Our universities' joint purchasing office equips a yearly student contest in which small cars drive themselves round a miniature town.
We invite tenders for the 1:10 scale self-driving road car that every team receives.

1. 80 identical cars a year. Teams repair them with hand tools, so wearing parts must be on open sale.
2. Contest rules fix a 260 mm wheelbase and touring-car tyres, 65 x 26 mm, on 12 mm wheel hexagons.
3. At most 500 mm long, 240 mm wide at full lock and 350 mm high at any camera setting; at most 3 kg ready to run.
4. Cruise at 0.5 m/s. Start and climb on a 15% ramp of dusty vinyl, where tyre friction falls to 0.25. Turn with the rear axle's middle on a 0.65 m radius.
5. Run one hour per charge at 35 W mean, from a 7.4 V supply. The battery is changed with the body on.
6. Indoor use. Cross 5 mm steps between floor panels. Survive a wall head-on at 1 m/s, and a front wheel against a kerb at 0.5 m/s.
7. Carry our sensors:
   - stereo camera, 108 x 52 x 33 mm, 115 g, two M4 threads 75 mm apart; lenses at least 240 mm up, set by hand from 5 to 25 degrees down;
   - tracking camera, 94 x 24 x 13 mm, two M3 threads 50 mm apart, looking over the bonnet;
   - HC-SR04 ranger looking right, and a Raspberry Pi camera looking ahead;
   - positioning tag, 40 x 76 mm, with its own cell, high up and clear of metal.
8. Carry a Raspberry Pi 4, Nucleo-F401RE, VNH5019 bridge and BNO055 sensor.
9. It looks like a road car. The body comes off without losing the stereo camera's angle.
10. One push stops driving and steering; the computers stay on.
11. The maker has, or can call on, casting, moulding, machining, sheet metal, printing, forming, coating and electronics assembly, with hobby, bearing and fastener distributors.

**Design reasoning**

## What the miniature town asks

I size at the 3 kg limit, 29 N.

- **Ramp:** 4.4 N of slope and 0.9 N of rolling drag (3%) make 5.3 N, or 0.17 N m at the 32.5 mm tyre radius.
- **Turn:** atan(260/650) = 22 degrees of mean lock.
- **Wall:** ½ x 3 x 1² = 1.5 J.
- **Kerb:** 0.375 J. If the tyre gives 5 mm, the peak is 2 x 0.375/0.005 = 150 N at one wheel.

## Two floors, and an eye above the roof

| Choice | Taken | Alternative | Why it loses |
|---|---|---|---|
| Driven wheels | four | rear pair | On the ramp the rear carries about half: 14.5 N x 0.25 = 3.6 N of grip against 4.4 N of slope |
| Link between axles | shaft and bevels | toothed belt | It fits, but runs open to lint and needs its tension reset by students |
| Boards | deck above the drive | one chassis plate | Three main boards, pack, motor and servo need 24,000 mm²; the plate's wide part has 21,800 |
| Wheels | sprung | rigid | A 5 mm step lifts a wheel, and an open differential spins it |
| Stereo camera | mast from the deck | on the roof | A 0.75 mm skin sways |

The chassis plate lies 11 mm above the floor and the deck's top at 67. The body therefore sits high, with its sill at 65, level with the tyre tops. Pack and ranger work below the sill.

## From motor to tyre

A brushed 540 motor lies lengthwise. Its 19-tooth pinion drives a 61-tooth spur on the centre shaft, and 13-tooth bevels drive 33-tooth ring gears: 8.15 in all.

- **Needed:** 0.17/8.15 = 0.021 N m, or 0.026 at 80% efficiency. The motor is rated at 0.03 and stalls at 0.14.
- **Speed:** 0.5 m/s is 147 rpm at the wheel and 1,200 at the motor, which runs free at 5,500.
- **Stall:** the centre shaft sees 0.14 x 61/19 = 0.45 N m. If one axle takes it all, the bevel teeth carry 0.45/0.0058 = 78 N, so I buy sintered steel gears.

Each gear case splits at axle height, so a differential lifts out with its 10 x 15 x 4 bearings once its half shafts are drawn. The half shafts slide in slotted outdrives on hardened pins. The motor mount slides 1 mm to set the spur mesh.

There is no centre differential. In the tightest turn the front axle's path is 11% longer than the rear's, so the tyres scrub and wheel odometry errs.

## Getting round a 0.65 m bend

A servo horn of 15 mm pulls a 25 mm bellcrank lever. Two 20 mm crank arms carry a bridge, and tie rods turn the knuckles. At 48 degrees of servo the cranks turn 26.5, the outer wheel 24 and the inner 29.

The tyre's middle lies 14 mm outside the kingpin. Turning it at rest on a clean floor takes 0.9 x 8 N x 0.014 = 0.1 N m per wheel. Through the linkage both ask 0.12 N m of a servo rated at 0.3, with 0.6 at peak.

The kerb's 150 N puts 2.1 N m on the kingpin and about 1.2 N m on the horn, twice the servo's peak. A sprung servo saver takes the blow.

## Steps and walls

Each damper strokes 4.7 mm in bump and 1.8 in droop, about 8 and 3 mm at the wheel. The springs carry 2 x (6.6 + 5.5) = 24.2 N at ride height, which suits 2.45 kg.

A foam bumper stands 34 mm ahead of its hard plate. As a linear spring that used all 34 mm it would stop 1 m/s at v²/s = 29 m/s², 3 g, but keep nothing in reserve. I therefore order a firmer foam, its grade to be picked by crush test: it must stop 3 kg in 25 mm, and so push back with 3 x 1²/0.025 = 120 N there. It then stops 2.45 kg in 25 x √(2.45/3) = 22.6 mm, at 1/0.0226 = 44 m/s² or 4.5 g; I use 5 g for what the car carries.

A tall wall meets the flexible nose after about 14 mm and the tracking camera's face after 42. The car also dives, 8 mm down in front and 3 mm up behind, which swings the camera, 158 mm above the foam, 11/260 x 158 = 7 mm further forward. The wall thus comes 25 + 7 = 32 mm in and leaves the camera 10; with its face only 27 mm back, it would be struck.

## Holding the cameras still

Two legs on the deck carry a yoke inside the open windscreen. Two 5 mm uprights and two M3 stays hold a forward bracket, whose strip also rests on a pillar 71 mm ahead. The head weighs about 0.3 kg, so 5 g is 15 N.

The pole's flats fix yaw in a slit clamp, and a cross bolt holds the tilt. The lenses stand at 274 mm when set 20 degrees down.

## Pieces for 80 cars

At this volume I avoid moulding tools. Sintered nylon takes the complex shapes, with stock left wherever a bearing, pin or bush needs a machined face.

| Pieces | Material | Process and what it asks |
|---|---|---|
| Chassis plate, deck, brace, motor mount | aluminium 6061-T6, 2 to 6 mm | laser cut, sunk and tapped holes drilled; flat outlines |
| Forward bracket, camera plate | aluminium 5052-H32, 3 mm | laser cut, bent at 3 mm radius |
| Cases, arms, hubs, links, cranks, wheels, mounts, roof box | PA12 | sintered; fits milled, bored or reamed |
| Half shafts, joint barrels, stub axles | 42CrMo4 | turned, cross holes reamed; shafts and barrels hardened |
| Outdrives | 16MnCr5 | turned, slotted; sockets case hardened |
| Pinion, hinge pins | 11SMnPb30 | turned; pinion hobbed |
| Spur | acetal | turned, hobbed |
| Centre shaft, mast legs, uprights, pole, posts, wheel hexagons | aluminium 6061-T6 | bar stock, turned or sawn |
| Pivot bushes, pillar knob | brass C360 | turned |
| Shell, side panes | polycarbonate | vacuum formed, routed; panel lines grow shallow on steep walls so they leave the tool |
| Springs | spring steel, 1 mm wire | coiled |
| Bumper | foam | laser cut |
| Power board, inertial carrier | FR4 | etched, soldered |

Bought: motor, servo, encoder, pack, computers, sensors, bevel gears, dampers, tyres, bearings, ball ends and fasteners.

## Power, stop button and leads

The 7.4 V pack feeds a 20 A fuse, the main switch, the bridge and an 8 A, 5 V converter. Computer, stereo camera and servo draw 3 + 1.5 + 1 = 5.5 A. The bridge's 12 A equals the motor's stall current.

The stop button stands in the open rear screen. One contact opens the bridge's 7.4 V, another the servo's 5 V. A bridge without supply can't brake the motor, so a third contact, which closes only once the others have opened, joins the motor's two leads and the motor brakes itself. Leads from below pass the deck in grommets. The two mast cameras' leads run down through the windscreen.

## Build and service

1. Lower cases and motor go on the plate.
2. The centre shaft with both differentials drops in; pinion, gear cover and encoder follow, then the upper cases and towers.
3. Corners, steering, bumper, ranger, pack and wheels follow.
4. The deck goes on with its posts; then switches, boards and yoke.
5. The body comes down over the yoke, then the mast head goes on, and last its two cameras.

To lift the body, unplug the camera and antenna leads, free the tracking camera's lead from its tape, and undo three screws and two nuts. The mast head comes away whole with its tilt set. The pillar and two rear screws then free the shell. For the pack, pull the plug and two clips; bar and pack lift 11 mm and slide out to the left.

## Verdict on each need

- **Volume:** met; 80 cars need no injection mould.
- **Wearing parts on open sale:** missed in part. Tyres, bevel gears, dampers, bearings and ball ends are stock items, but spur, pinion, half shafts and their joints, hinge pins and pivot bushes are made for this car and must be supplied as spares. A hobby distributor must list them for any buyer before the first cars go out; the stock it holds adds to the price.
- **Hand tools:** met for all that is screwed, clipped or pinned. Tyres are glued to their wheels and the half shafts' joint pins bonded, so these must be supplied as assembled spares.
- **Wheelbase, tyres, hexagons:** met, at 260, 65 x 26 and 12 mm.
- **Length:** met, about 453 mm.
- **Width:** met, about 215 mm at full lock.
- **Height:** met, 314 mm with the camera level, its highest setting.
- **Mass:** budget 2.45 kg; metal deck and gears may bring it near 2.6. To be weighed.
- **Cruise:** met, with 1,200 of the motor's 5,500 rpm.
- **Ramp:** to be tested. By calculation the motor climbs it with only 13% in hand on its rated torque. Four driven tyres grip with 7.2 N against 4.4 of slope. Over a sharp crest at the ramp's top the plate clears by 11 - 130 x tan 4.27° = 1.3 mm at ride height, so it may scrape. I must ask the buyer for the crest's radius and, if it is sharp, raise the car on longer springs.
- **Turn:** met, about 0.53 m.
- **One hour:** 7.4 x 5.2 = 38.5 Wh against 35. Ageing and converter loss can eat that, so I must seek a pack of more capacity for the same bay; to be tested.
- **Battery change:** met; lifted out, pack and bar reach 53 mm, below the deck at 64.
- **5 mm steps:** 8 mm of bump travel, to be tested. The motor mount's screw heads clear the floor by 9.3 mm at rest and about 1.6 mm at full bump.
- **Wall and kerb:** to be tested, above all a tall wall, which the tracking camera must not reach.
- **Sensors and boards:** met; lenses 264 to 292 mm up, tilt 0 to 30 degrees. The tag lies 186 mm up in the nylon roof box, 47 mm behind the mast's metal.
- **Body off with the angle kept:** met, at the price of removing the mast head each time.
- **Road-car look:** the shell has lamps, mirrors and door lines, but sits high; the buyer has yet to judge it.
- **Stop:** missed in part. One push cuts the power to drive and steering, and the motor, its leads joined, brakes the car. From 0.5 m/s it holds back with 0.14 x 1,200/5,500 x 8.15/0.0325 = 7.7 N, less as the car slows, so 3 kg roll on for about 3 x 0.5²/7.7 = 0.1 m; rolling drag alone would take 0.4. On the ramp the car still creeps, at up to 4.4 x 0.0325/8.15/0.14 x 5,500 = 690 rpm at the motor or 0.3 m/s, so whoever pushes must lift it off. That isn't a stop: the centre shaft needs a brake that grips without power, unless the buyer, still to be asked, allows lifting.

Weakest spot: if the servo stalls against a jammed wheel at full lock, the driven bellcrank's arm reaches about 40 MPa, close to what sintered nylon bears. Before release I must thicken its 3.2 mm arm or pick a saver that yields well below the servo's 0.6 N m.

design.py (build123d, millimetres) builds the pieces and their assembly, and ends with product, the parts list, where each made piece names the folder of its shop programs. Its other words: bodies: what moves as one, the first standing still; joins: how the copies of a body hold; joints: a tree, each at 0 in the pose drawn; flexible: thin and springy; stops: copies that meet at the end of a range; loops: pins that close a linkage; couples: gears, screws, belts and cables; rolls: how it runs on the floor; springs: their two ends; cables: drawn only; order: each copy with the way it comes from, and how far; show: about six seconds of the product at work; along: threaded on before the wire is fixed; yearly: how many are made in a year; spec: the ratings, loads, sizes and flows of such a product; drives: what moves each axis. Part 1 of 5:

FILE: design.py
"""Self-driving 1:10 touring car: four-wheel shaft drive, sprung corners, servo steering, sensor mast and coupe shell.

x points to the car's left, y to its rear, z up; the origin lies on the floor midway between the axles.
A nylon piece that takes a stock gives its shape as sintered, with so much left on each face that is machined.
"""
from functools import cache
from math import acos, atan2, cos, degrees, hypot, pi, radians, sin, sqrt, tan

from build123d import *


WHEELBASE, TRACK, TYRE_D, TYRE_W = 260, 168, 65, 26
AXLE_Y, AXLE_Z = WHEELBASE / 2, TYRE_D / 2

# Fasteners and standard faces
PILOT, SMALL_PILOT, CLEAR, SINK_D = 2.3, 1.7, 3.4, 6.7  # thread-forming screws of 2.9 or 3, and of 2.2; M3 clearance and ISO 10642 countersink
RUNNING = 0.03  # comes off a pin, post or bush that runs in a reamed hole
BUSH_L, BUSH_BORE, BUSH_FLANGE, EYE_T, EYE_HOLE, PIVOT_THREAD = 4, 3.1, (6.5, 0.5), 3.2, 4.5, 6  # flanged bush that a screw clamps, and the eyes that turn on it
EYE_MIDDLE = (BUSH_FLANGE[1] + BUSH_L) / 2  # from the face that the bush stands on
COARSE, TAP_DEPTH = {2: 0.4, 2.5: 0.45, 3: 0.5, 4: 0.7}, 8  # ISO pitches; depth of blind M3 threads
PIN_HOLE, END_PLAY = 2.05, 0.2  # for a 2 mm dowel, loose or bonded; axial room beside a sintered face
SMALL_BEARING, LARGE_BEARING = (5, 10, 4), (10, 15, 4)  # MR105 and 6700: bore, outside, width
BALL_D, BALL_END_H, BALL_END_L, BALL_END_SEAT = 5.8, 6, 13, 5  # M3 ball end: ball's diameter and height, centre to mouth, centre to end of thread
WASHER_T = 0.5  # ISO 7089 M3
WHEEL_HEX = 12  # touring-car wheel hexagon

# Chassis
PLATE_Z, PLATE_T, PLATE_HALF = 11, 3, 58
FLOOR = PLATE_Z + PLATE_T
DECK_Z, DECK_T, DECK_HALF, DECK_FRONT, DECK_REAR = 64, 3, 56, -137, 192
DECK_TOP = DECK_Z + DECK_T
DECK_OUTLINE = [(36, DECK_FRONT, 6), (DECK_HALF, -126, 6), (DECK_HALF, 126, 10), (45, 142, 10), (45, DECK_REAR, 8)]
DECK_POSTS = [(side * 51, y) for y in (-93, 82) for side in (-1, 1)]  # the battery bar passes between them
BRACE_Z, BRACE_T, BRACE_SCREW = 56, 2, (6, 8)

# Gear cases and differentials; v runs from an axle toward the middle of the car
BEVEL_MODULE, BEVEL_PINION, RING_TEETH, BEVEL_FACE, BEVEL_SHIFT = 1, 13, 33, 4, 0.25
DIFF_MODULE, SIDE_TEETH, SPIDER_TEETH, DIFF_FACE, DIFF_SHIFT = 1, 13, 9, 3, 0.25
BEVEL_ADDENDUM, BEVEL_DEDENDUM, BEVEL_BACKLASH = 0.85, 1.15, 0.15
CROSS_PIN, SIDE_FRONT, OUTDRIVE_SCREW = (2, 20), 3.3, (2, 5.5)  # the screw that keeps a side gear on: thread, depth
RING_BACK, PINION_BACK, SIDE_BACK, SPIDER_BACK = 9.5, 18, 6.4, 7.6
CUP_D, CUP_MOUTH, DIFF_SEAT, DIFF_SCREW_R, DIFF_SCREW_ANGLES = 24, 6.6, 12, 10, range(45, 360, 90)  # the cup suits the bought ring gear: its recess, and four holes on a 20 mm circle
DIFF_SHOULDER_D, DIFF_END, DIFF_SEAL_FLOOR = 11.4, DIFF_SEAT + LARGE_BEARING[2] + 0.5, CUP_MOUTH + 2
DIFF_BORE, DIFF_SEAL_BORE, CUP_BORE, SPIDER_ROOM, SPIDER_BORE = 5.1, 7.35, 14.4, 11.4, 2.05
SIDE_SHIM, SPIDER_SHIM, SHIM_T, THRUST_PLAY = (5.1, 10), (2.1, 5), 0.15, 0.05  # bore and outside; axial room beside a machined face
SPIDER_WALL, SEAT_END = SPIDER_BACK + THRUST_PLAY + SHIM_T, DIFF_SEAT + LARGE_BEARING[2] + THRUST_PLAY
CASE_DOWELS, CASE_DOWEL, DOWEL_SEAT, DOWEL_DEPTH = [(side * 7.2, side * 23) for side in (-1, 1)], (2, 8), 1.95, 5
DRUM_R, DRUM_HALF, CASE_WALL, CASE_HALF, NOSE_SEAT = 19.8, 14, 2, 17.2, 20
CASE_SCREWS, CASE_BOSS_D, CASE_BOSS_TOP = [(x, v) for x in (-11, 11) for v in (-23, 23)], 7.2, 36
TOWER_V, TOWER_T, TOWER_SCREW, DECK_BOSS_V = -8, 4, (6.5, 56), -1
OUTDRIVE_D, OUTDRIVE_SQUARE, OUTDRIVE_END, OUTDRIVE_NECK, OUTDRIVE_FLOOR, OUTDRIVE_MOUTH = 5, 3.6, 3.4, 16.7, 20, 28

# Half shafts and hubs
BONE_BALL, BONE_NECK, BONE_SHANK, BONE_PIN, BONE_X = 6, 3, 3.6, (2, 8), 24
JOINT_BALL, JOINT_SLOT, JOINT_CUP, BARREL = 7, 2.7, (9.6, 7.1), (3.9, 5.4)  # universal joint at the wheel: ball, slot's floor, cup, barrel
BARREL_SEAT, BARREL_HOLE = 4, 2.1
JOINT_ROOM, JOINT_ROOM_END = 11, 3  # drilled in each hub to so far past the joint's centre, clear of the ends of its pin
SOCKET_D, SOCKET_BORE, SOCKET_SLOT = 9, 6.1, 2.1
KINGPIN_X, HUB_SEATS, HUB_D, HUB_BACK, KINGPIN_HALF = 70, (5, 10), 15, -4, 11.5
CASTER = 4  # the kingpins lean back so far, for 2.3 mm of trail
HUB_RIB = (HUB_SEATS[0] + SMALL_BEARING[2] + THRUST_PLAY, HUB_SEATS[1] - THRUST_PLAY)
BEARING_SPACER = (5.05, 7, HUB_SEATS[1] - HUB_SEATS[0] - SMALL_BEARING[2])  # longer than the rib, so that the wheel nut loads only the inner rings
STUB_MOUTH, STUB_FLOOR, STUB_PIN, STUB_THREAD, STUB_END = -2.5, 3.6, 16, 18.5, 27.5
HEX_X, HEX_L, HEX_BORE, HEX_NOSE, HEX_SLOT, WHEEL_WEB = 14, 5, 5.1, (6.6, 0.5), (9.2, 2.1, 3.2), 3  # the slot ends clear of the drive pin
RIM_D, RIM_WALL, RIM_LIP, TYRE_WALL = 51, 1.6, 1, 2.5
SPOKES, SPOKE_GAPS, SPOKE_W, SPOKE_DEPTH = 5, (1, 2.4), 1.6, 3.5  # pairs; the gap within a pair at the hub and at the rim
TREAD_GROOVES, GROOVE_W, GROOVE_DEPTH = (-6, 0, 6), 1.2, 0.5

# Suspension: pivots as (x, z) on the left side
ARM_IN, ARM_OUT, LINK_IN, LINK_OUT = (18, 19), (63, 19), (20, 50), (62, 50)
ARM_HALF, ARM_T, ARM_FORK, LUG_T, BOSS_D, HUB_HALF, HUB_LUG, HINGE_D = 12.8, 6, 11, 5, 6.6, 4, 6, 3
DAMPER_TOP, DAMPER_FOOT, DAMPER_V = (27, 64), (47, 19), -19
DAMPER_L = hypot(DAMPER_TOP[0] - DAMPER_FOOT[0], DAMPER_TOP[1] - DAMPER_FOOT[1])
BUMP, DROOP = 4.7, 1.8  # the damper's stroke each way
CAP_D, CAP_FROM, CAP_TO, DAMPER_EYE_D, TUBE_D, TUBE_END = 13.5, 4.5, 10, 8, 10, 33.5  # along the damper from its top eye
TUBE_BORE, TUBE_FLOOR, ROD_D, PISTON_T, FOOT_D, SPRING_SEAT, CUP_SEAT = 7, 27.5, 3, 2, 5.5, 40, 41.5
SPRING_D, SPRING_WIRE, SPRING_COILS, SPRING_FREE = 13, 1, 6, {"front": 41.5, "rear": 39.5}  # 1 N/mm; they carry 6.6 and 5.5 N at the wheel, at ride height

# Motor and spur stage
SPUR_MODULE, PINION_TEETH, SPUR_TEETH, SPUR_BACKLASH = 0.6, 19, 61, 0.06
MOTOR_X = -SPUR_MODULE * (PINION_TEETH + SPUR_TEETH) / 2
MOTOR_D, MOTOR_L, MOTOR_BOSS, MOTOR_SHAFT, MOTOR_SHAFT_L, MOTOR_FLAT, MOTOR_HOLES = 36, 52, 13, 3.175, 15, 1.3, 25  # 540 can
MOUNT_Y, MOUNT_T, MOUNT_HALF, MOUNT_TOP, MOUNT_FEET, COVER_SCREWS = 63, 6, 17, 55, 12, [(MOTOR_X + side * 12, 50.5) for side in (-1, 1)]
PINION_Y, PINION_HUB, PINION_FACE, PINION_STUB = 69.5, (9.5, 5.5), 6, (4, 12)  # hub and encoder stub as diameter, length
SPUR_Y, SPUR_HUB, SPUR_FACE, SPUR_PIN = 68.5, (12, 6.7), 5.5, (2, 12)
SHAFT_D, SHAFT_END, SHAFT_FLAT = 6, 12.5, 1.9
COVER_END, COVER_WALL, COVER_BACK, COVER_WELL, MESH_TRAVEL = 86, 1.6, 4.5, 6.2, 1  # the mount slides so far to set the mesh
ENCODER_T, ENCODER_W, ENCODER_L, ENCODER_EARS, ENCODER_EAR_T, ENCODER_TURN = 9, 28.6, 34.2, 32.4, 2.5, 45  # AMT103

# Steering
STEER_BALL, RACK_BALL, TIE_Z = (65, 22), (23, 21), 50
STEER_BOSS_CHAMFER = 1  # room for the ball end's shank at full bump and lock
CRANK_X, CRANK_V, CRANK_ARM, CRANK_LEVER, CRANK_D, CRANK_BORE, CRANK_TOP = 14, 45, 20, 25, 9, 5, 57.5
BRIDGE_TOP, BRIDGE_T, CRANK_POST = TIE_Z - BALL_END_H / 2, PIVOT_THREAD, (8, CRANK_BORE - RUNNING)
SERVO_X, SERVO_Y, SERVO_Z, HORN_R, SERVO_LOCK, LINK_SEAT = -24, -30, FLOOR + 0.5, 15, 48, 54.5
SERVO_SIZE, SERVO_HOLES, SERVO_OFFSET, SERVO_TAB, SERVO_TAB_T, SPLINE_D = (20, 40, 35.5), (10, 48), -10, 26, 2.5, 5.9  # standard servo, 25T spline
SERVO_RELIEF, SERVO_LEAD_Z, SERVO_FEET = (6.5, 4, 4), 5, 15  # the lead's moulded sleeve; the screws on either side of its way through the block

# Bumper, battery and ranger
FOAM_Z, FOAM_H = 18, 16
FOAM_FRONT, FOAM_R = -232, 94  # its face is an arc, 14 ahead of the shell's nose
BUMPER_BACK = (-178, 22, 4)  # the wall that the foam is crushed against: face, half width, thickness
FOAM_OUTLINE = [(74, FOAM_FRONT - 1), (74, -179, 4), (42, -177, 10), (34, -171, 5), (BUMPER_BACK[1], -171, 2), (BUMPER_BACK[1], BUMPER_BACK[0], 1)]
BUMPER_PLATE = [(38, -198, 12), (54, -184, 4), (26, -176, 5), (20, -161, 4)]  # it leaves the foam 34 to crush
BUMPER_SCREWS, BUMPER_POSTS, BUMPER_POST_D, BUMPER_CLAMP_T = [(x, -166) for x in (-14, 0, 14)], [(side * 30, -187) for side in (-1, 1)], 12, 2.5
BATTERY_SIZE, BATTERY_X, BATTERY_Y, BAY_L, BAY_W = (46, 137.5, 25), 32, -4.5, 139, 47  # 2S stick pack
BATTERY_SOCKET, BALANCE_SOCKET = (16, 56.5), (16, 38)  # XT60 and three-pole JST XH in the top of the pack, from its middle
CRADLE_POST, CRADLE_SCREW, PEG_Y, PEG_D, BAR_T = 6.5, 5.5, 5.5, 6, 3
CLIP_WIRE, CLIP_HOLE = 1.2, 1.5
RANGER_X, RANGER_Y, RANGER_Z, RANGER_CANS, RANGER_CAN_D, RANGER_CAN_L = -50, -22, 28, 26, 16, 12  # HC-SR04
RANGER_HOLES, RANGER_PILOT, RANGER_WALL, RANGER_PLAY = [(side * 20.5, side * 8.25) for side in (-1, 1)], 1.4, 4.5, 0.8  # two of its four corner holes
RANGER_SCREWS = [(RANGER_X - 1.5, RANGER_Y + side * 26.5) for side in (-1, 1)]

# Shell
SHELL_WALL, SILL_Z, SKIRT_Z = 0.75, 65, 55  # the wall is the mean of a draw from 1.5 sheet
SEAM_R, SEAM_DEPTHS, SEAM_SLOPE = 1.5, (0.3, 0.7), 25  # level panel lines grow shallower where the wall leans less than this, to leave the tool
CHIN_Z, VALANCE_Z, GRILLE_Z, GRILLE_HALF, GRILLE_SPLAY, GRILLE_R = 94, 70, 105, 29, 35, 3
FLANK_ROWS = [  # height, half width, nose, front corner's x and y, start of the wing, tail
    (SKIRT_Z, 91.5, -221, 69, -207, -181, 222),
    (93, 89.5, -218.5, 67, -204.5, -178, 219.5),
    (108, 88.5, -216, 64, -201.5, -175, 217.5),
    (122, 87, -210, 59, -195.5, -169, 215),
    (146, 82, -198, 51, -184, -158, 210),
]
TOP_ROWS = [  # y, half width and height of the wing's crest, fall of the shoulder, half width and foot of the bonnet's dome, crown
    (-226, 26, 96, 34, 10, 97, 99),
    (-215, 33, 108, 34, 13, 108.5, 111),
    (-200, 44, 118.5, 32, 18, 117.5, 121),
    (-176, 58, 127, 28, 24, 125, 129.5),
    (-140, 68, 131.5, 26, 30, 129.5, 134),
    (-100, 72, 134, 32, 36, 132.5, 136.5),
    (-66, 72, 138.5, 42, 40, 137, 139),
    (0, 70, 142, 46, 40, 142, 143),
    (70, 70, 144, 42, 40, 144, 145),
    (130, 68, 143, 36, 40, 143.5, 144.5),
    (180, 64, 139, 30, 36, 140.5, 141.5),
    (205, 58, 137, 30, 33, 139, 140),
    (228, 52, 137, 32, 30, 139, 140),
]
SHOULDER_W, DOME_SIDE, CABIN_FOOT = 48, 6, 118
CABIN_ROWS = [  # y, half width at its foot, half width and height of the roof rail, crown
    (-106, 58, 48, 123, 132),
    (-88, 74, 61, 130, 142.5),
    (-68, 84, 66, 141, 153.5),
    (-46, 87, 62, 156, 165),
    (-20, 88, 56, 168.5, 173.5),
    (15, 88, 54, 173, 177),
    (55, 88, 53, 172, 176),
    (95, 88, 53, 165.5, 170),
    (130, 88, 54, 156.5, 160.5),
    (160, 85, 55, 146.5, 150),
    (192, 70, 52, 131, 135),
]
# Openings and panel lines: corners as (u, v, radius)
FRONT_ARCH = [(-97, 40), (-97, 92, 30), (-114, 111, 24), (-139, 119.5, 20), (-160, 109, 40), (-180, 91, 6), (-180, 40)]
REAR_ARCH = [(91, 40), (91, 95, 50), (107, 120, 24), (132, 126, 34), (156, 118, 22), (165, 100, 30), (165, 40)]
ARCHES = [(FRONT_ARCH, -AXLE_Y, 92.5, 3), (REAR_ARCH, AXLE_Y, 94, 0)]  # outline, middle, half width of its lip at the sill, and the lip's toe-in
ARCH_LIP, LIP_LEAN, FLARE_DEPTH, FLARE_SLOPE = 3, 3, 20, 40
SIDE_SKIRT = [(93, SKIRT_Z), (92, 71), (85, 81)]
WINDSCREEN = [(0, -112, 85), (66, -67, 4), (52, -19, 5), (0, -27, 150), (-52, -19, 5), (-66, -67, 4)]
REAR_SCREEN = [(-41, 112, 8), (41, 112, 8), (43, 161, 8), (0, 169, 150), (-43, 161, 8)]
DOOR_WINDOW = [(-54, 140.5, 2), (52, 143, 2), (47, 164, 2), (-12, 165, 70), (-54, 144.5, 2)]
QUARTER_WINDOW = [(58, 143.5, 2), (106, 144.5, 2), (106, 149, 2), (82, 160, 60), (53, 164, 2)]
DOOR_LINE = [(-76, 133), (-79, 122), (-72, 100), (-69, 80), (42, 80), (56, 102), (58, 136)]
BONNET_LINE = [(65, -86), (62, -138), (51, -174), (37, -199), (29, -210)]
BOOT_LINE = [(54, 172), (47, 204)]
DOOR_HANDLE = [(20, 121), (31, 122), (42, 121)]
PANE, PANE_T = ((60, 90), (-58, 110), (139.5, 180)), 0.5  # limits in x, y and z: both side windows, with a lap for the glue
PANE_CORNER = [(66, -60), (59, -36)]  # it is cut off along this line, behind the windscreen's pillar
HEADLAMP, HEADLAMP_BACK = [(33, 107, 1.6), (75, 107, 6), (78, 120, 1.6), (64, 118.5, 30), (45.5, 114, 20)], -172  # seen from the front; where its recess ends
LAMP_TURN, LAMP_PLANE = 45, 220  # the other lamps are drawn on planes turned so far from the nose and the tail, so far from the middle
DAY_LIGHT = [(-118, 102), (-88, 100), (-80, 102)]
TAIL_LAMP = [(117, 112), (86, 114), (70, 124), (96, 124), (115, 118)]
BUCKET_LAP, BUCKET_DEPTH, BUCKET_WALL = 2, 4, 1.8
PROJECTORS = [(68, 112.5, 7), (60, 112, 6), (52.5, 111, 5)]  # place in the headlamp, diameter
PAD_D, PAD_SLOPE = 11, 50
POST_X, POST_D = 36, 8
FRONT_POST_Y, FRONT_POST_Z, FRONT_POST_W = -119, 133, 10
REAR_POST_Y, REAR_POST_Z = 184, 136
ANTENNA_Y, ANTENNA_Z, ANTENNA_HOLE = 190, 139, 6.5
BOX_L, BOX_W, BOX_Y, BOX_Z, BOX_SEAM, BOX_TOP, BOX_WALL = 120, 80, 36, 178, 184, 228, 2
BOX_FEET = [(side * 25, y, z) for y, z in ((4, 173), (68, 173)) for side in (-1, 1)]
MIRROR_Y, MIRROR_Z, MIRROR_PEG, MIRROR_HOLE = -48.5, 134, 3.8, 4
SHELL_PADS = [  # flat seats: x, y, height of the underside, hole
    (0, FRONT_POST_Y, FRONT_POST_Z, CLEAR),
    *[(side * POST_X, REAR_POST_Y, REAR_POST_Z, CLEAR) for side in (-1, 1)],
    *[(x, y, z - SHELL_WALL, CLEAR) for x, y, z in BOX_FEET],
    (0, ANTENNA_Y, ANTENNA_Z - SHELL_WALL, ANTENNA_HOLE),
]
MIRROR_HEAD, MIRROR_SWEEP, MIRROR_GLASS = (86, -41, 144), 45, 3.5  # the flat glass face lies so far behind the head's middle
MIRROR_SECTIONS = [(-10.5, 5, 4.5), (-8, 8.5, 7.5), (-1, 9.5, 8.5), (7, 8, 7), (11, 5, 4.5)]  # along the head, depth, height
MIRROR_FOOT = [(-12.5, -18, 10, 12), (-5, -1, 6.5, 8.5)]  # along the head, above its middle, depth, length
TAPE_LINE, TAPE_W, TAPE_T = [(-33, 163), (-35, 146), (-27, 122), (-25, 103)], 13, 0.8
ANTENNA_THREAD, ANTENNA_L = 6.35, 114  # RP-SMA, 1/4-36
BOX_SCREWS = [(x * (BOX_W / 2 - 6.5), y * (BOX_L / 2 - 6.5)) for x in (-1, 1) for y in (-1, 1)]
BOX_POST_TOP, BOX_SCREW_SEAT = BOX_TOP - 5.5, BOX_TOP - 2.6
BOX_BUTTON, BUTTON_THREAD = (8, 196), (7, 0.75)
TAG_SIZE, TAG_Y, TAG_Z, TAG_SCREWS = (40, 76), 19, 186, [(x * 16, y * 34) for x in (-1, 1) for y in (-1, 1)]
TAG_PORT, TAG_SOCKET_Y = (13, 193), 7  # width and top of the notch for the charging plug, in the box's back
TAG_CELL, TAG_CELL_X = (6, 30, 30), 28

# Mast and cameras
MAST_Y, MAST_Z, YOKE_TOP = -48, 187, 143
UPRIGHTS, UPRIGHT_D, UPRIGHT_FOOT = [(side * 15, MAST_Y) for side in (-1, 1)], 5, (8, 10)  # the foot's diameter and height
STAYS, STAY_L, NUT_H = [(side * 25, MAST_Y) for side in (-1, 1)], 60, 2.4  # M3 studding, ISO 4032 nuts
MAST_LEGS, LEG_D, LEG_L = [(side * 50, MAST_Y) for side in (-1, 1)], 10, 60
YOKE_HALF, YOKE_W, YOKE_T = 31, 14, 6
PILLAR_L, PILLAR_STUD, KNOB_D = 45, 6, 10
SHEET_T, BEND_R = 3, 3
BRACKET_HALF, BRACKET_EDGE = 7, 5  # half the strip's width; from a hole's middle to the edge
PEDESTAL_Y, PEDESTAL_D, PEDESTAL_TOP, PEDESTAL_SCREWS = -41, 25, 203, [(side * 4.5, -35) for side in (-1, 1)]
CLAMP_W, CLAMP_H, CLAMP_SCREW_Y, CLAMP_GRIP = 16, 14, -48, 14
POLE_Y, POLE_D, POLE_PLAY, POLE_FLATS, POLE_FLAT_L, TILT_Z = -57, 8, 0.05, 5, 15, 262
CAMERA_AT, CAMERA_TILT, TILT_RANGE, TILT_BOSS_D = (0, -113, 274), 20, (0, 30), 17  # middle lens; degrees down
CAMERA_BAR, CAMERA_STEM, CAMERA_CASE, CAMERA_DEPTH, CAMERA_BASE = (108, 22), (46, 41), 22, 33, 75  # case, depth over the fins; stereo base and VESA 75 screws
CAMERA_PLATE, LIP_W, LIP_L, LIP_Z, LIP_SCREWS = (98, -31, 7), 34, 30, 12, [(side * 9, 10) for side in (-1, 1)]
CRADLE_T, CHEEK_T, CRADLE_SLIT, CRADLE_SCREWS = 5, 4.5, 1.2, [(side * 12.5, -21) for side in (-1, 1)]
TRACKER_SIZE, TRACKER_Y, TRACKER_Z, TRACKER_SCREWS = (94, 13, 24), -177, 184, [(side * 25, 177) for side in (-1, 1)]  # its face stays 42 behind the foam's
TRACKER_WINDOW = (9, 50, 16)  # middle, lens spacing, height
KIT_CAMERA_Y, KIT_CAMERA_Z, KIT_CAMERA_HOLES = -172, 90, [(x * 10.5, z) for x in (-1, 1) for z in (0, -12.5)]  # Raspberry Pi camera V2, behind the open grille
HOLDER_HALF, HOLDER_FOOT, HOLDER_SCREWS = 13.5, (11, 3.5), [(side * 9, -131) for side in (-1, 1)]  # the foot's length and thickness

# Boards on the deck
SPACER_H, TALL_SPACER_H, NUCLEO_PINS, BOARD_T, BOARD_R = 6, 11, 8.5, 1.6, 2  # the Nucleo's Morpho pins also stand out below it
COMPUTER_HOLES = [(x, y) for x in (-39, 19) for y in (-24.5, 24.5)]  # Raspberry Pi, 58 x 49
USB_PORTS, USB_FACE, USB_C_X, WIFI_L = [(y, z) for y in (-1, -19) for z in (5.6, 14)], 45, -31.3, 22
NUCLEO_HOLES, DRIVER_HOLES = [(-24, 13), (24, 13), (-8, -37)], [(-10, -7), (-10, 7)]
POWER_BOARD, IMU_BOARD, BOARD_HOLE = (80, 56), (32, 34), 2.7
POWER_HOLES, IMU_HOLES = [(x * 36, y * 24) for x in (-1, 1) for y in (-1, 1)], [(-12, 13), (12, -13)]
BOARDS = {  # middle, turn, holes
    "Computer": ((3, -82), 0, COMPUTER_HOLES), "IMU carrier": ((-15, -33), 90, IMU_HOLES), "Nucleo": ((8, 28), 180, NUCLEO_HOLES),
    "Motor driver": ((-42, 36), 0, DRIVER_HOLES), "Power board": ((0, 100), 0, POWER_HOLES)}
POWER_SOCKETS = {  # middle of each connector
    "battery": (24, 21), "switch": (-8, 21), "bridge": (-23, 21), "computer": (35, 3.5), "camera": (26, 2), "imu": (17.5, 2), "logic": (9, 2), "stop": (0.5, 2),
    "nucleo": (-20.5, -19), "servo": (-3, -19), "encoder": (10, -19), "ranger": (24, -19)}
IMU_SOCKETS, IMU_PINS = {"supply": (9, 12), "i2c": (-7, -12)}, (0, 5, 8)  # the module's pin row: x, y, count
SWITCH_Y, SWITCH_Z, SWITCH_X, SWITCH_HOLE, PANEL_T = 145, 148, -17, (19.2, 12.9), 3  # both switches face up, in the open rear screen
STOP_X, STOP_THREAD, STOP_DEPTH, STOP_TABS = 16, (19, 1), 30, (9, 8)
STAND_HALF, STAND_L, STAND_FOOT, STAND_SCREWS = 36, 30, (158, 178), [(side * 30, y) for y in (163, 173) for side in (-1, 1)]
CABLE_WAYS = {"motor": (-40, -2), "encoder": (-48, 104), "battery": (BATTERY_X + BATTERY_SOCKET[0], BATTERY_Y + BATTERY_SOCKET[1])}
GROMMET_HOLE, GROMMET_BORE, GROMMET_LIP = 18, 13, 1.5
CABLE_SLOT = (10, 10)  # for an oval grommet: between centres, width
DECK_WINDOWS = [((-6, -82), (46, 40)), ((8, 40), (44, 36)), ((0, 97), (56, 42)), ((0, 175), (40, 18)),  # middle, size
                *[((side * 24, 146), (24, 20)) for side in (-1, 1)]]  # these two clear the rear tower and its dampers


# ---------------------------------------------------------------- Sketch and feature helpers

ON_BASE = (Align.CENTER, Align.CENTER, Align.MIN)
CUT = Mode.SUBTRACT
X, Y, Z = Vector(1, 0, 0), Vector(0, 1, 0), Vector(0, 0, 1)
SIDES = (-1, 1)
KINGPIN = Z.rotate(Axis.X, -CASTER)


def outline(corners):
    """A face through corners (u, v) or (u, v, radius)."""
    with BuildSketch(mode=Mode.PRIVATE) as sketch:
        area = sum(a[0] * b[1] - b[0] * a[1] for a, b in zip(corners, [*corners[1:], corners[0]]))
        Polygon(*[c[:2] for c in (corners if area > 0 else corners[::-1])], align=None)
        for u, v, radius in (c for c in corners if len(c) > 2 and c[2]):
            fillet(sketch.vertices().sort_by_distance((u, v, 0))[0], radius)
    return sketch.sketch


def mirrored(half):
    """The whole of an outline that is symmetric about u = 0."""
    return [*half, *[(-c[0], *c[1:]) for c in half[::-1] if c[0]]]


def prism(profile, axis, start, end, mode=Mode.ADD):
    """Extrudes a profile along "x" (drawn in y, z), "y" (in x, z) or "z" (in x, y)."""
    plane, way = {"x": (Plane.YZ.offset(start), X), "y": (Plane.XZ.offset(-start), Y), "z": (Plane.XY.offset(start), Z)}[axis]
    face = outline(profile) if isinstance(profile, list) else profile
    return extrude(plane * face, end - start, dir=way, mode=mode)


def rod(d, start, end, mode=Mode.ADD):
    """A cylinder between two points."""
    start, end = Vector(start), Vector(end)
    with Locations(Plane(start, z_dir=end - start)):
        Cylinder(d / 2, (end - start).length, align=ON_BASE, mode=mode)


def tapped_hole(d, mouth, way, depth=TAP_DEPTH):
    """A blind thread, drilled three pitches deeper."""
    rod(d, mouth, Vector(mouth) + way * depth, CUT)
    rod(d - COARSE[d], mouth, Vector(mouth) + way * (depth + 3 * COARSE[d]), CUT)


def block(xs, ys, zs, radius=0, mode=Mode.ADD):
    """A box between limits, with its upright edges rounded."""
    prism([(x, y, radius) for x, y in ((xs[0], ys[0]), (xs[1], ys[0]), (xs[1], ys[1]), (xs[0], ys[1]))], "z", *zs, mode)


def turned(profile, mode=Mode.ADD):
    """Revolves a half section, drawn as (radius, z), about z."""
    revolve(Plane.XZ * (outline(profile) if isinstance(profile, list) else profile), Axis.Z, mode=mode)


def involute(angle):
    return tan(angle) - angle


def tooth_gap(module, teeth, shift, backlash, addendum=1.0, dedendum=1.25):
    """The gap between two 20 degree involute teeth, about +x, with the wheel's centre at the origin."""
    pitch = module * teeth / 2
    base, root, tip = pitch * cos(radians(20)), pitch - (dedendum - shift) * module, pitch + (addendum + shift) * module + 0.1

    def flank(radius, side):
        half = (pi / 2 - 2 * shift * tan(radians(20)) + backlash / module) / teeth - involute(radians(20)) + involute(acos(min(base / radius, 1)))
        return radius * cos(half), side * radius * sin(half)

    foot = base if base > root + 0.05 else root
    with BuildSketch(mode=Mode.PRIVATE) as gap:
        with BuildLine():
            for side in SIDES:
                ThreePointArc(flank(foot, side), flank(0.6 * foot + 0.4 * tip, side), flank(tip, side))
            Polyline(*dict.fromkeys([flank(foot, -1), flank(root, -1), flank(root, 1), flank(foot, 1)]))
            Polyline(flank(tip, -1), (tip + module / 2, 0), flank(tip, 1))
        make_face()
    return gap.sketch.face()


def bevel_teeth(module, teeth, mate, face, shift, back, phase=0):
    """A straight bevel wheel with its apex at the origin and its back at z = back; a gap lies at phase degrees from +x."""
    cone, pitch = atan2(teeth, mate), module * teeth / 2
    heel, outward = Vector(pitch, 0, module * mate / 2), Vector(cos(cone), 0, -sin(cone))
    toe = 1 - face / heel.length
    tip, root = heel + outward * ((BEVEL_ADDENDUM + shift) * module), heel - outward * ((BEVEL_DEDENDUM + 0.2 - shift) * module)
    turned([(0, toe * root.Z), *[(p.X, p.Z) for p in (root * toe, tip * toe, tip, root)], (root.X, back), (0, back)])
    back_cone = Plane(heel - outward * (pitch / cos(cone)), x_dir=outward, z_dir=heel)
    gap = tooth_gap(module, teeth / cos(cone), shift, BEVEL_BACKLASH, BEVEL_ADDENDUM, BEVEL_DEDENDUM)
    cutter = Solid.make_loft([(back_cone * gap.scale(by, about=back_cone.to_local_coords(Vector()))).outer_wire() for by in (toe - 0.02, 1.02)], ruled=True)
    with PolarLocations(0, teeth, start_angle=phase):
        add(cutter, mode=CUT)


def slot(centres, width, turn=0):
    """A face with round ends, their centres so far apart."""
    with BuildSketch(mode=Mode.PRIVATE) as sketch:
        SlotCenterToCenter(centres, width, rotation=turn)
    return sketch.sketch


# ---------------------------------------------------------------- Shell


def faired(rows, step):
    """Rows at even steps, on curves that pass through the given ones without overshooting."""
    spans = [hypot(b[0] - a[0], max(abs(v - u) for u, v in zip(a[1:], b[1:]))) for a, b in zip(rows, rows[1:])]
    rates = [[(v - u) / span for u, v in zip(a, b)] for a, b, span in zip(rows, rows[1:], spans)]
    slopes = [rates[0], *([2 * p * q / (p + q) if p * q > 0 else 0 for p, q in zip(a, b)] for a, b in zip(rates, rates[1:])), rates[-1]]
    count, out = round(sum(spans) / step), []
    for i in range(count + 1):
        run, k = i * sum(spans) / count, 0
        while k < len(spans) - 1 and run > spans[k]:
            run, k = run - spans[k], k + 1
        t, h = run / spans[k], spans[k]
        out.append([(1 + 2 * t) * (1 - t) ** 2 * a + t * (1 - t) ** 2 * h * p + t * t * (3 - 2 * t) * b + t * t * (t - 1) * h * q
                    for a, b, p, q in zip(rows[k], rows[k + 1], slopes[k], slopes[k + 1])])
    return out


def creased_loft(net, creases, axis, depth):
    """A loft along an axis through rings of control points, with a crease at those numbered; or the form that lies depth inside it."""
    sections = []
    for i, ring in enumerate(net):
        points = []
        for j, point in enumerate(ring):
            along = net[min(i + 1, len(net) - 1)][j] - net[max(i - 1, 0)][j]
            before, after = (along.cross(side).normalized() for side in (point - ring[j - 1], ring[(j + 1) % len(ring)] - point))
            shift = (before + after) * (depth / (1 + before.dot(after)))
            points.append(point + shift - along * (shift.dot(axis) / along.dot(axis)))
        edges = []
        for start, end in zip(creases, [*creases[1:], len(ring)]):
            degree = min(end - start, 3)
            last = end - start - degree + 1
            edges.append(Edge.make_bspline((points * 2)[start:end + 1], [0] * degree + list(range(last + 1)) + [last] * degree, degree))
        sections.append(Wire(edges))
    return Solid.make_loft(sections)


@cache
def shell_flanks(depth=0.0):
    """Nose, doors and tail, lofted upward."""
    net = []
    for z, half, nose, corner_x, corner_y, wing, tail in faired(FLANK_ROWS, 15):
        left = [(0, nose), (0.3 * half, nose), (corner_x, corner_y), (half - 1, wing), (half, -AXLE_Y), (half, -45), (half, 45), (half + 1, AXLE_Y),
                (half - 1, tail - 38), (0.86 * half, tail - 6), (0.4 * half, tail), (0, tail)]
        net.append([Vector(x, y, z) for x, y in mirrored(left)])
    return creased_loft(net, (0, 11), Z, depth)


def shell_top(depth):
    """Shoulders, wing crests, bonnet with its dome, and boot, lofted from nose to tail."""
    net = []
    for y, crest, height, fall, dome, foot, crown in faired(TOP_ROWS, 20):
        edge = crest + SHOULDER_W
        left = [(edge, SKIRT_Z - 10), (edge, height - fall), (crest + SHOULDER_W / 2, height - 0.3 * fall), (crest, height), ((crest + dome + DOME_SIDE) / 2, foot - 0.5),
                (dome + DOME_SIDE, foot), (dome, crown - 0.7), (0, crown + 0.7)]
        net.append([Vector(-x, y, z) for x, z in mirrored(left)])
    return creased_loft(net, (0, 1, 3, 5, 6, 8, 9, 11, 13, 14), Y, depth)


@cache
def shell_cabin(depth=0.0):
    """Side glass, pillars and roof."""
    net = []
    for y, foot, rail, height, crown in faired(CABIN_ROWS, 22):
        side = [(foot + inward * (rail - foot), CABIN_FOOT + up * (height - CABIN_FOOT)) for inward, up in ((0, 0), (0.35, 0.55), (0.65, 0.92), (1, 1))]
        net.append([Vector(-x, y, z) for x, z in mirrored([*side, (0.45 * rail, crown + (crown - height) / 3)])])
    return creased_loft(net, (0, 3, 6, 9), Y, depth)


def arch_flare(arch, middle, half, toe, depth):
    """The flat lip round a left wheel arch, and the slope from it to the wing."""
    lip = offset(outline(arch), ARCH_LIP - depth * tan(radians(45 - FLARE_SLOPE / 2)), kind=Kind.INTERSECTION, mode=Mode.PRIVATE)
    root = offset(lip, FLARE_DEPTH * tan(radians(FLARE_SLOPE)), kind=Kind.INTERSECTION, mode=Mode.PRIVATE)
    flare = Solid.make_loft([Plane.YZ * lip.wire(), Plane.YZ.offset(-FLARE_DEPTH) * root.wire()], ruled=True)
    return Location((half - depth, middle, SILL_Z), (0, -LIP_LEAN, -toe)) * Pos(0, -middle, -SILL_Z) * flare


@cache
def shell_body(depth=0.0):
    """The shell's outer form as a solid, or the form that lies depth inside it."""
    with BuildPart(mode=Mode.PRIVATE) as body:
        add(shell_flanks(depth))
        flares = [arch_flare(*arch, depth) for arch in ARCHES]
        add([*flares, *(flare.mirror(Plane.YZ) for flare in flares)])
        prism(offset(outline(mirrored(SIDE_SKIRT)), -depth, kind=Kind.INTERSECTION, mode=Mode.PRIVATE) if depth else mirrored(SIDE_SKIRT), "y", -AXLE_Y, AXLE_Y)
        add(shell_top(depth), mode=Mode.INTERSECT)
        add(shell_cabin(depth).split(Plane.XY.offset(CABIN_FOOT + 10)))
        split(bisect_by=Plane.XY.offset(SKIRT_Z + 2))
    return body.part


def shell_pads(depth):
    """The dimples that give posts, box and antenna a flat seat, for the face that lies depth inside the shell."""
    radius, height = PAD_D / 2 + depth * tan(radians(PAD_SLOPE / 2)), 9
    return [Solid.make_cone(radius, radius + height / tan(radians(PAD_SLOPE)), height, Plane((x, y, z + SHELL_WALL - depth))) for x, y, z, _ in SHELL_PADS]


def lamp_plane(side, end):
    """The plane outside a corner of the shell on which its lamp is drawn."""
    way = (Y * end).rotate(Axis.Z, -end * side * LAMP_TURN)
    return Plane(way * LAMP_PLANE, x_dir=Z.cross(way), z_dir=way)


def panel_lines():
    """Each line with the radius of its corners and the plane outside the shell on which it is drawn."""
    top = Plane.XY.offset(200)
    lines = {"boot": (mirrored(BOOT_LINE), 12, top)}
    for side, name in zip(SIDES, ("right", "left")):
        lines[f"{name} bonnet"] = [(side * x, y) for x, y in BONNET_LINE], 40, top
        for part, line, radius in (("door", DOOR_LINE, 12), ("handle", DOOR_HANDLE, 6)):
            lines[f"{name} {part}"] = line, radius, Plane.YZ.offset(side * 100)
        for lamp, line, end in (("day light", DAY_LIGHT, -1), ("tail lamp", TAIL_LAMP, 1)):
            lines[f"{name} {lamp}"] = [(side * u, z) for u, z in line], 3.2 if end > 0 else 8, lamp_plane(side, end)
    return lines


PANEL_LINES = panel_lines()


def first_hit(form, start, way):
    """The point and the normal at which a line from start meets a form."""
    return min(form.find_intersection_points(Axis(start, way)), key=lambda hit: (hit[0] - start).length)


@cache
def seam_path(name):
    """Planes across a panel line, centred where a ball lies in its groove; the groove fades out at both ends."""
    line, radius, plane = PANEL_LINES[name]
    with BuildLine(mode=Mode.PRIVATE) as drawn:
        FilletPolyline(*line, radius=radius)
    track, fade = plane * drawn.wire(), min(radius, 12)
    count, centres, normals = round(3 * track.length / fade), [], []
    for k in range(count + 1):
        start, from_end = track @ (k / count), min(k, count - k) * track.length / count
        point, normal = first_hit(shell_body(), start, plane.z_dir)
        free = max(min(normal.Z / sin(radians(SEAM_SLOPE)), 1), (track % (k / count)).Z ** 4)
        deep = max(SEAM_DEPTHS[0], SEAM_DEPTHS[1] * free)
        centres.append(point + normal * (SEAM_R - deep + max(1 - from_end / fade, 0) ** 2))
        normals.append(normal)
    path = Edge.make_spline(centres, parameters=list(range(count + 1)))
    ways = [path.tangent_at(centre) for centre in centres]
    return [Plane(centre, x_dir=normal - way * normal.dot(way), z_dir=way) for centre, normal, way in zip(centres, normals, ways)]


@cache
def shell_form(depth=0.0):
    """The body with its dimples and panel lines. At the wall's depth it is the forming tool, which gives the sheet all of them."""
    radius, rise = SEAM_R + depth, 1.2
    rim = [(rise - radius, side * sqrt(2 * rise * radius)) for side in SIDES]
    section = Wire([Edge.make_bezier(rim[0], (-rise - radius, 0), rim[1]), Edge.make_line(*rim[::-1])])
    grooves = [Solid.make_loft([plane * section for plane in seam_path(name)]) for name in PANEL_LINES]
    return shell_body(depth).cut(*shell_pads(depth)).cut(*grooves)


SHELL_FOOT = [  # the lower edge seen from the side
    (-240, CHIN_Z), (-AXLE_Y, CHIN_Z), (-AXLE_Y, SILL_Z), (AXLE_Y, SILL_Z), (AXLE_Y, VALANCE_Z), (240, VALANCE_Z), (240, 30), (-240, 30)]
GRILLE = mirrored([(GRILLE_HALF + 20 * tan(radians(GRILLE_SPLAY)), GRILLE_Z - 20), (GRILLE_HALF, GRILLE_Z, GRILLE_R)])


def headlamp(side):
    return Plane.XZ.offset(-HEADLAMP_BACK) * outline([(side * x, z, radius) for x, z, radius in HEADLAMP])


def make_shell():
    # Clear sheet, painted from within: red first, then a silver backing
    with BuildPart() as shell:
        add(shell_form())
        add(shell_form(SHELL_WALL), mode=CUT)
        with BuildSketch(Plane.YZ):
            add([outline(corners) for corners in (SHELL_FOOT, FRONT_ARCH, REAR_ARCH, DOOR_WINDOW, QUARTER_WINDOW)])
            with Locations((MIRROR_Y, MIRROR_Z)):
                Circle(MIRROR_HOLE / 2)
        extrude(amount=110, both=True, mode=CUT)
        prism(GRILLE, "y", -240, -190, CUT)
        for side in SIDES:
            extrude(headlamp(side), 60, -Y, mode=CUT)
        with BuildSketch(Plane.XY.offset(120)):
            add([outline(WINDSCREEN), outline(REAR_SCREEN)])  # open for the mast and for the switches
            for x, y, _, hole in SHELL_PADS:
                with Locations((x, y)):
                    Circle(hole / 2)
        extrude(amount=70, mode=CUT)
    return shell.part


@cache
def make_left_light_bucket():
    """The reflector behind a headlamp's opening, with its three projector lenses."""
    inside, outward = shell_body(SHELL_WALL), lamp_plane(1, -1).z_dir + Z / 3
    floor, back = (inside.translate(outward * -depth) for depth in (BUCKET_DEPTH, BUCKET_DEPTH + BUCKET_WALL))
    with BuildPart(mode=Mode.PRIVATE) as hollow:
        extrude(headlamp(1), 60, -Y)
        add(floor, mode=CUT)
        for x, z, diameter in PROJECTORS:
            with Locations(first_hit(floor, Vector(x, -LAMP_PLANE, z), Y)[0]):
                Sphere(diameter / 2, mode=CUT)
    with BuildPart() as bucket:
        extrude(offset(headlamp(1), BUCKET_LAP, mode=Mode.PRIVATE).translate(Y * BUCKET_WALL), 60, -Y)
        add(inside, mode=Mode.INTERSECT)
        add([back, hollow.part], mode=CUT)
    return bucket.part


def make_right_light_bucket():
    with BuildPart() as bucket:
        add(mirror(make_left_light_bucket(), Plane.YZ, mode=Mode.PRIVATE))
    return bucket.part


@cache
def make_left_pane():
    # a piece of its own, since the paint shop leaves no clear patch in a skin
    with BuildPart() as pane:
        block(*PANE)
        prism(mirrored(PANE_CORNER), "z", *PANE[2], CUT)
        add(shell_cabin(SHELL_WALL), mode=Mode.INTERSECT)
        add(shell_cabin(SHELL_WALL + PANE_T), mode=CUT)
    return pane.part


def make_right_pane():
    with BuildPart() as pane:
        add(mirror(make_left_pane(), Plane.YZ, mode=Mode.PRIVATE))
    return pane.part


# ---------------------------------------------------------------- Chassis


def on_axles(points):
    """Points given as (x, v) at one axle, for both axles."""
    return [(-end * x, end * (AXLE_Y - v)) for end in SIDES for x, v in points]


def cradle_screws():
    return [(BATTERY_X + side * CRADLE_SCREW, BATTERY_Y + end * (BAY_L / 2 + CRADLE_POST)) for end in SIDES for side in SIDES]


def servo_screws(across=SERVO_HOLES[0]):
    return [(SERVO_X + side * across / 2, SERVO_Y + SERVO_OFFSET + end * SERVO_HOLES[1] / 2) for end in SIDES for side in SIDES]


CRANK_POSTS = [(side * CRANK_X, CRANK_V - AXLE_Y) for side in SIDES]
MOUNT_SCREWS = [(MOTOR_X + side * MOUNT_FEET, MOUNT_Y + MOUNT_T / 2) for side in SIDES]
PLATE_SCREWS = [*on_axles(CASE_SCREWS), *CRANK_POSTS, *servo_screws(SERVO_FEET), *cradle_screws(), *DECK_POSTS, *BUMPER_SCREWS, *RANGER_SCREWS]


def plate_outline():
    with BuildSketch(mode=Mode.PRIVATE) as plate:
        add(outline(mirrored([(22, -174, 6), (22, -106, 10), (PLATE_HALF, -98, 6), (PLATE_HALF, 90, 6), (22, 106, 10), (22, 161, 6)])))
        with Locations((0, -AXLE_Y), (0, AXLE_Y)):
            RectangleRounded(2 * DRUM_HALF + 2, 17, 1.5, mode=CUT)  # under the differentials
        with Locations((0, SPUR_Y + SPUR_HUB[1] + SPUR_FACE / 2)):
            RectangleRounded(18, SPUR_FACE + 3, 1.5, mode=CUT)  # under the spur
        with Locations(*MOUNT_SCREWS):
            SlotCenterToCenter(MESH_TRAVEL, CLEAR, mode=CUT)
        with Locations((BATTERY_X, BATTERY_Y)):
            with GridLocations(0, 24, 1, 5):
                RectangleRounded(32, 15, 4, mode=CUT)  # battery vents
    return plate.sketch


def make_chassis_plate():
    with BuildPart() as plate:
        prism(plate_outline(), "z", 0, PLATE_T)
        with Locations(*[Plane((x, y, 0), z_dir=-Z) for x, y in PLATE_SCREWS]):
            CounterSinkHole(CLEAR / 2, SINK_D / 2, PLATE_T, 90)
    return plate.part


BRACE_HOLES = on_axles([(side * BRACE_SCREW[0], BRACE_SCREW[1]) for side in SIDES])


def brace_outline():
    end = AXLE_Y - BRACE_SCREW[1] + 4.5
    with BuildSketch(mode=Mode.PRIVATE) as brace:
        add(outline(mirrored([(11, -end, 2), (11, 12 - end, 6), (6, 26 - end, 6), (6, end - 26, 6), (11, end - 12, 6), (11, end, 2)])))
        with Locations(*BRACE_HOLES):
            Circle(CLEAR / 2, mode=CUT)
    return brace.sketch


def make_brace():
    with BuildPart() as brace:
        prism(brace_outline(), "z", 0, BRACE_T)
    return brace.part


def gear_case_body(upper, stock):
    """One half of a gear case, parted at the axle: drum, bearing bosses, nose and flange. As sintered, it has stock on its parting face."""
    nose_end, top, parting = NOSE_SEAT + SMALL_BEARING[2] + 1.5, CASE_BOSS_TOP if upper else AXLE_Z - 3, AXLE_Z + (-stock if upper else stock)
    rod(2 * DRUM_R, (-DRUM_HALF, 0, AXLE_Z), (DRUM_HALF, 0, AXLE_Z))
    rod(LARGE_BEARING[1] + 2 * CASE_WALL, (-CASE_HALF, 0, AXLE_Z), (CASE_HALF, 0, AXLE_Z))
    rod(SMALL_BEARING[1] + 5, (0, 0, AXLE_Z), (0, nose_end, AXLE_Z))
    rod(20, (0, 0, AXLE_Z), (0, NOSE_SEAT + 0.8, AXLE_Z))
    split(bisect_by=Plane.XY.offset(parting), keep=Keep.TOP if upper else Keep.BOTTOM)
    reach_x, reach_v = (size + CASE_BOSS_D / 2 for size in CASE_SCREWS[-1])
    block((-reach_x, reach_x), (-reach_v, reach_v), (parting, top), CASE_BOSS_D / 2)


def gear_case_room(stock):
    """The room for ring gear and pinion, and the three bearing seats, less the stock that is milled out of them."""
    outside = LARGE_BEARING[1]
    rod(2 * (DRUM_R - CASE_WALL), (-DIFF_SEAT, 0, AXLE_Z), (DIFF_SEAT, 0, AXLE_Z), CUT)
    rod(outside - 2 * stock, (stock - SEAT_END, 0, AXLE_Z), (SEAT_END - stock, 0, AXLE_Z), CUT)
    rod(outside - 1.6, (-CASE_HALF, 0, AXLE_Z), (CASE_HALF, 0, AXLE_Z), CUT)
    _, outside, width = SMALL_BEARING
    rod(16.4, (0, 0, AXLE_Z), (0, NOSE_SEAT - 1.2, AXLE_Z), CUT)
    rod(outside - 2 * stock, (0, NOSE_SEAT - THRUST_PLAY + stock, AXLE_Z), (0, NOSE_SEAT + width - stock, AXLE_Z), CUT)
    rod(outside - 1.4, (0, 0, AXLE_Z), (0, 30, AXLE_Z), CUT)


def make_lower_case(stock=0.0):
    with BuildPart() as case:
        gear_case_body(False, stock)
        for x, v in CASE_DOWELS:
            rod(5, (x, v, AXLE_Z - DOWEL_DEPTH - 2), (x, v, AXLE_Z - 1))
        for x, v in CASE_SCREWS:
            rod(CASE_BOSS_D, (x, v, FLOOR), (x, v, AXLE_Z - 1))
            block((x - 1.5, x + 1.5), (0, v), (FLOOR, AXLE_Z - 1))
        lug = mirrored([(ARM_IN[0] + 4, FLOOR), (ARM_IN[0] + 4, ARM_IN[1] + 4, 3.5)])
        for end in SIDES:
            prism(lug, "y", end * (ARM_HALF + 0.2), end * (ARM_HALF + 0.2 + LUG_T))
        gear_case_room(stock)
        for side in SIDES:
            rod(HINGE_D - 2 * stock, (side * ARM_IN[0], -20, ARM_IN[1]), (side * ARM_IN[0], 20, ARM_IN[1]), CUT)
        for x, v in CASE_SCREWS:
            rod(PILOT, (x, v, FLOOR), (x, v, AXLE_Z + stock), CUT)
        for x, v in CASE_DOWELS:
            rod(DOWEL_SEAT - 2 * stock, (x, v, AXLE_Z - DOWEL_DEPTH), (x, v, AXLE_Z + stock), CUT)
    return case.part

def make_upper_case(stock=0.0):
    with BuildPart() as case:
        gear_case_body(True, stock)
        prism([(TOWER_V, 45), (12, 45), (12, BRACE_Z), (2.5, BRACE_Z), (2.5, 60, 1), (TOWER_V, 60)], "x", -11, 11)
        rod(8, (0, DECK_BOSS_V, 55), (0, DECK_BOSS_V, DECK_Z))
        gear_case_room(stock)
        rod(PILOT, (0, DECK_BOSS_V, DECK_Z - 9), (0, DECK_BOSS_V, DECK_Z), CUT)
        for x, v in CASE_SCREWS:
            rod(CLEAR - 0.2, (x, v, AXLE_Z - stock), (x, v, CASE_BOSS_TOP), CUT)
            rod(6.2, (x, v, CASE_BOSS_TOP), (x, v, 50), CUT)
        for side in SIDES:
            rod(PILOT, (side * TOWER_SCREW[0], TOWER_V, TOWER_SCREW[1]), (side * TOWER_SCREW[0], TOWER_V + 9.6, TOWER_SCREW[1]), CUT)
            rod(PILOT, (side * BRACE_SCREW[0], BRACE_SCREW[1], 45), (side * BRACE_SCREW[0], BRACE_SCREW[1], BRACE_Z), CUT)
        for x, v in CASE_DOWELS:
            rod(CASE_DOWEL[0] - 2 * stock, (x, v, AXLE_Z - stock), (x, v, CASE_BOSS_TOP + 2), CUT)
    return case.part


def make_tower():
    front, boss = TOWER_V - TOWER_T, DAMPER_V + EYE_MIDDLE
    with BuildPart() as tower:
        prism(mirrored([(DRUM_HALF + 1, 51.5, 1), (DRUM_HALF + 1.5, 45.5, 2), (24.5, 45.5, 3), (31.5, 63, 3), (30, 68, 3), (22, 68, 3), (12, 61, 6)]), "y", front, TOWER_V)
        for side in SIDES:
            rod(BOSS_D, (side * DAMPER_TOP[0], boss, DAMPER_TOP[1]), (side * DAMPER_TOP[0], front, DAMPER_TOP[1]))
            rod(BOSS_D, (side * LINK_IN[0], TOWER_V - PIVOT_THREAD, LINK_IN[1]), (side * LINK_IN[0], front, LINK_IN[1]))
            for (x, z), hole in ((DAMPER_TOP, PILOT), (LINK_IN, PILOT), (TOWER_SCREW, CLEAR - 0.2)):
                rod(hole, (side * x, boss, z), (side * x, TOWER_V, z), CUT)
    return tower.part


# ---------------------------------------------------------------- Differential and drive line


def flat_bore(d, flat, start, end):
    """A bore along z with one flat on its -y side."""
    with BuildSketch(mode=Mode.PRIVATE) as bore:
        Circle(d / 2)
        with Locations((0, -flat)):
            Rectangle(d, d, align=(Align.CENTER, Align.MAX), mode=CUT)
    prism(bore.sketch, "z", start, end, CUT)


def diff_hub(start, stock=0.0):
    """Bearing journal, shaft bore and O-ring seat at either end of the differential."""
    journal, shoulder, seat, end = LARGE_BEARING[0] / 2 + stock, DIFF_SHOULDER_D / 2, DIFF_SEAT + stock, DIFF_END
    turned([(0, start), (shoulder, start), (shoulder, seat), (journal, seat), (journal, end - 0.4), (journal - 0.4, end), (0, end)])
    rod(DIFF_BORE - 2 * stock, (0, 0, 0), (0, 0, end), CUT)
    rod(DIFF_SEAL_BORE - 2 * stock, (0, 0, 0), (0, 0, DIFF_SEAL_FLOOR - stock), CUT)  # O-ring 5 x 1.5, squeezed 20%


def diff_screws():
    return [(DIFF_SCREW_R * cos(radians(a)), DIFF_SCREW_R * sin(radians(a))) for a in DIFF_SCREW_ANGLES]


def make_ring_gear():
    with BuildPart() as ring:
        bevel_teeth(BEVEL_MODULE, RING_TEETH, BEVEL_PINION, BEVEL_FACE, -BEVEL_SHIFT, RING_BACK)
        diff_hub(RING_BACK)
        rod(CUP_D + 0.2, (0, 0, 0), (0, 0, CUP_MOUTH), CUT)
        for x, y in diff_screws():
            rod(2.4, (x, y, 0), (x, y, RING_BACK), CUT)
    return ring.part


def spider_room(stock=0.0):
    """The pocket across the cup; its ends take the spiders' thrust."""
    return outline(mirrored([(SPIDER_WALL - stock, side * SPIDER_ROOM / 2, 2.5) for side in SIDES]))


def make_diff_cup(stock=0.0):
    mouth, floor = -CUP_MOUTH - stock, CUP_MOUTH - stock
    with BuildPart() as cup:
        turned([(0, mouth), (CUP_D / 2 - 0.4, mouth), (CUP_D / 2, 0.4 - CUP_MOUTH), (CUP_D / 2, 9, 2), (0, 9)])
        diff_hub(9, stock)
        rod(CUP_BORE, (0, 0, mouth), (0, 0, floor), CUT)
        prism(spider_room(stock), "z", mouth, floor, CUT)
        rod(DOWEL_SEAT - 2 * stock, (-CUP_D / 2, 0, 0), (CUP_D / 2, 0, 0), CUT)  # the cross pin is pressed in
        for x, y in diff_screws():
            rod(SMALL_PILOT, (x, y, mouth), (x, y, 9), CUT)
    return cup.part


def make_side_gear():
    with BuildPart() as gear:
        bevel_teeth(DIFF_MODULE, SIDE_TEETH, SPIDER_TEETH, DIFF_FACE, -DIFF_SHIFT, SIDE_BACK, phase=180 / SIDE_TEETH)
        rod(6.4, (0, 0, SIDE_FRONT), (0, 0, SIDE_BACK))
        half = (OUTDRIVE_SQUARE + RUNNING) / 2
        block((-half, half), (-half, half), (0, SIDE_BACK), mode=CUT)
    return gear.part


def make_spider():
    with BuildPart() as gear:
        bevel_teeth(DIFF_MODULE, SPIDER_TEETH, SIDE_TEETH, DIFF_FACE, DIFF_SHIFT, SPIDER_BACK)
        rod(SPIDER_BORE, (0, 0, 0), (0, 0, SPIDER_BACK), CUT)
    return gear.part


def make_bevel_pinion():
    with BuildPart() as gear:
        bevel_teeth(BEVEL_MODULE, BEVEL_PINION, RING_TEETH, BEVEL_FACE, BEVEL_SHIFT, PINION_BACK)
        turned([(0, PINION_BACK), (4, PINION_BACK), (4, NOSE_SEAT - 0.8), (3.3, NOSE_SEAT), (0, NOSE_SEAT)])
        flat_bore(SMALL_BEARING[0] + RUNNING, SHAFT_FLAT + RUNNING / 2, 0, NOSE_SEAT)  # its own thrust holds it back on its bearing
    return gear.part


OUTDRIVE = [(OUTDRIVE_D / 2 - 0.325, OUTDRIVE_END), (OUTDRIVE_D / 2 - 0.025, OUTDRIVE_END + 0.3), (OUTDRIVE_D / 2 - 0.025, OUTDRIVE_NECK),
            (SOCKET_D / 2 - 0.5, OUTDRIVE_NECK), (SOCKET_D / 2, OUTDRIVE_NECK + 0.5), (SOCKET_D / 2, OUTDRIVE_MOUTH)]


def solid_of(contour):
    """Revolves an outer contour that runs from one end face to the other."""
    turned([(0, contour[0][1]), *contour, (0, contour[-1][1])])


def make_outdrive():
    with BuildPart() as outdrive:
        solid_of(OUTDRIVE)
        rod(SOCKET_BORE, (0, 0, OUTDRIVE_FLOOR), (0, 0, OUTDRIVE_MOUTH), CUT)
        block((-SOCKET_D, SOCKET_D), (-SOCKET_SLOT / 2, SOCKET_SLOT / 2), (OUTDRIVE_FLOOR + 0.5, OUTDRIVE_MOUTH), mode=CUT)
        with PolarLocations(OUTDRIVE_SQUARE / 2, 4):
            Box(2, OUTDRIVE_D, SIDE_BACK, align=(Align.MIN, Align.CENTER, Align.MIN), mode=CUT)
        tapped_hole(OUTDRIVE_SCREW[0], (0, 0, OUTDRIVE_END), Z, OUTDRIVE_SCREW[1])
    return outdrive.part


BONE_L, BALL_FLAT = KINGPIN_X - BONE_X, 0.25  # ball centre to ball centre; what is faced off each ball


def bone_end(ball_d):
    """The half shaft from its middle to one end, as (radius, z from the middle); the ball's arc joins the last two points."""
    ball, neck, centre = ball_d / 2, BONE_NECK / 2, BONE_L / 2
    return [(BONE_SHANK / 2, 0), (BONE_SHANK / 2, centre - 11), (neck, centre - 8), (neck, centre - sqrt(ball**2 - neck**2)),
            (sqrt(ball**2 - (ball - BALL_FLAT) ** 2), centre + ball - BALL_FLAT)]


def make_half_shaft():
    """The forked ball toward +z takes the joint's barrel, the pinned ball slides in the outdrive."""
    with BuildPart() as bone:
        with BuildSketch(Plane.XZ):
            with BuildLine():
                tips = []
                for end, ball_d in ((1, JOINT_BALL), (-1, BONE_BALL)):
                    half = [(r, end * z) for r, z in bone_end(ball_d)]
                    Polyline(*half[:-1])
                    ThreePointArc(half[-2], (ball_d / 2, end * BONE_L / 2), half[-1])
                    tips.append(half[-1])
                Polyline(tips[0], (0, tips[0][1]), (0, tips[1][1]), tips[1])
            make_face()
        revolve(axis=Axis.Z)
        rod(PIN_HOLE, (-5, 0, -BONE_L / 2), (5, 0, -BONE_L / 2), CUT)
        rod(BARREL_SEAT, (0, -5, BONE_L / 2), (0, 5, BONE_L / 2), CUT)
        block((-5, 5), (-SOCKET_SLOT / 2, SOCKET_SLOT / 2), (BONE_L / 2 - JOINT_SLOT, BONE_L), mode=CUT)
    return bone.part
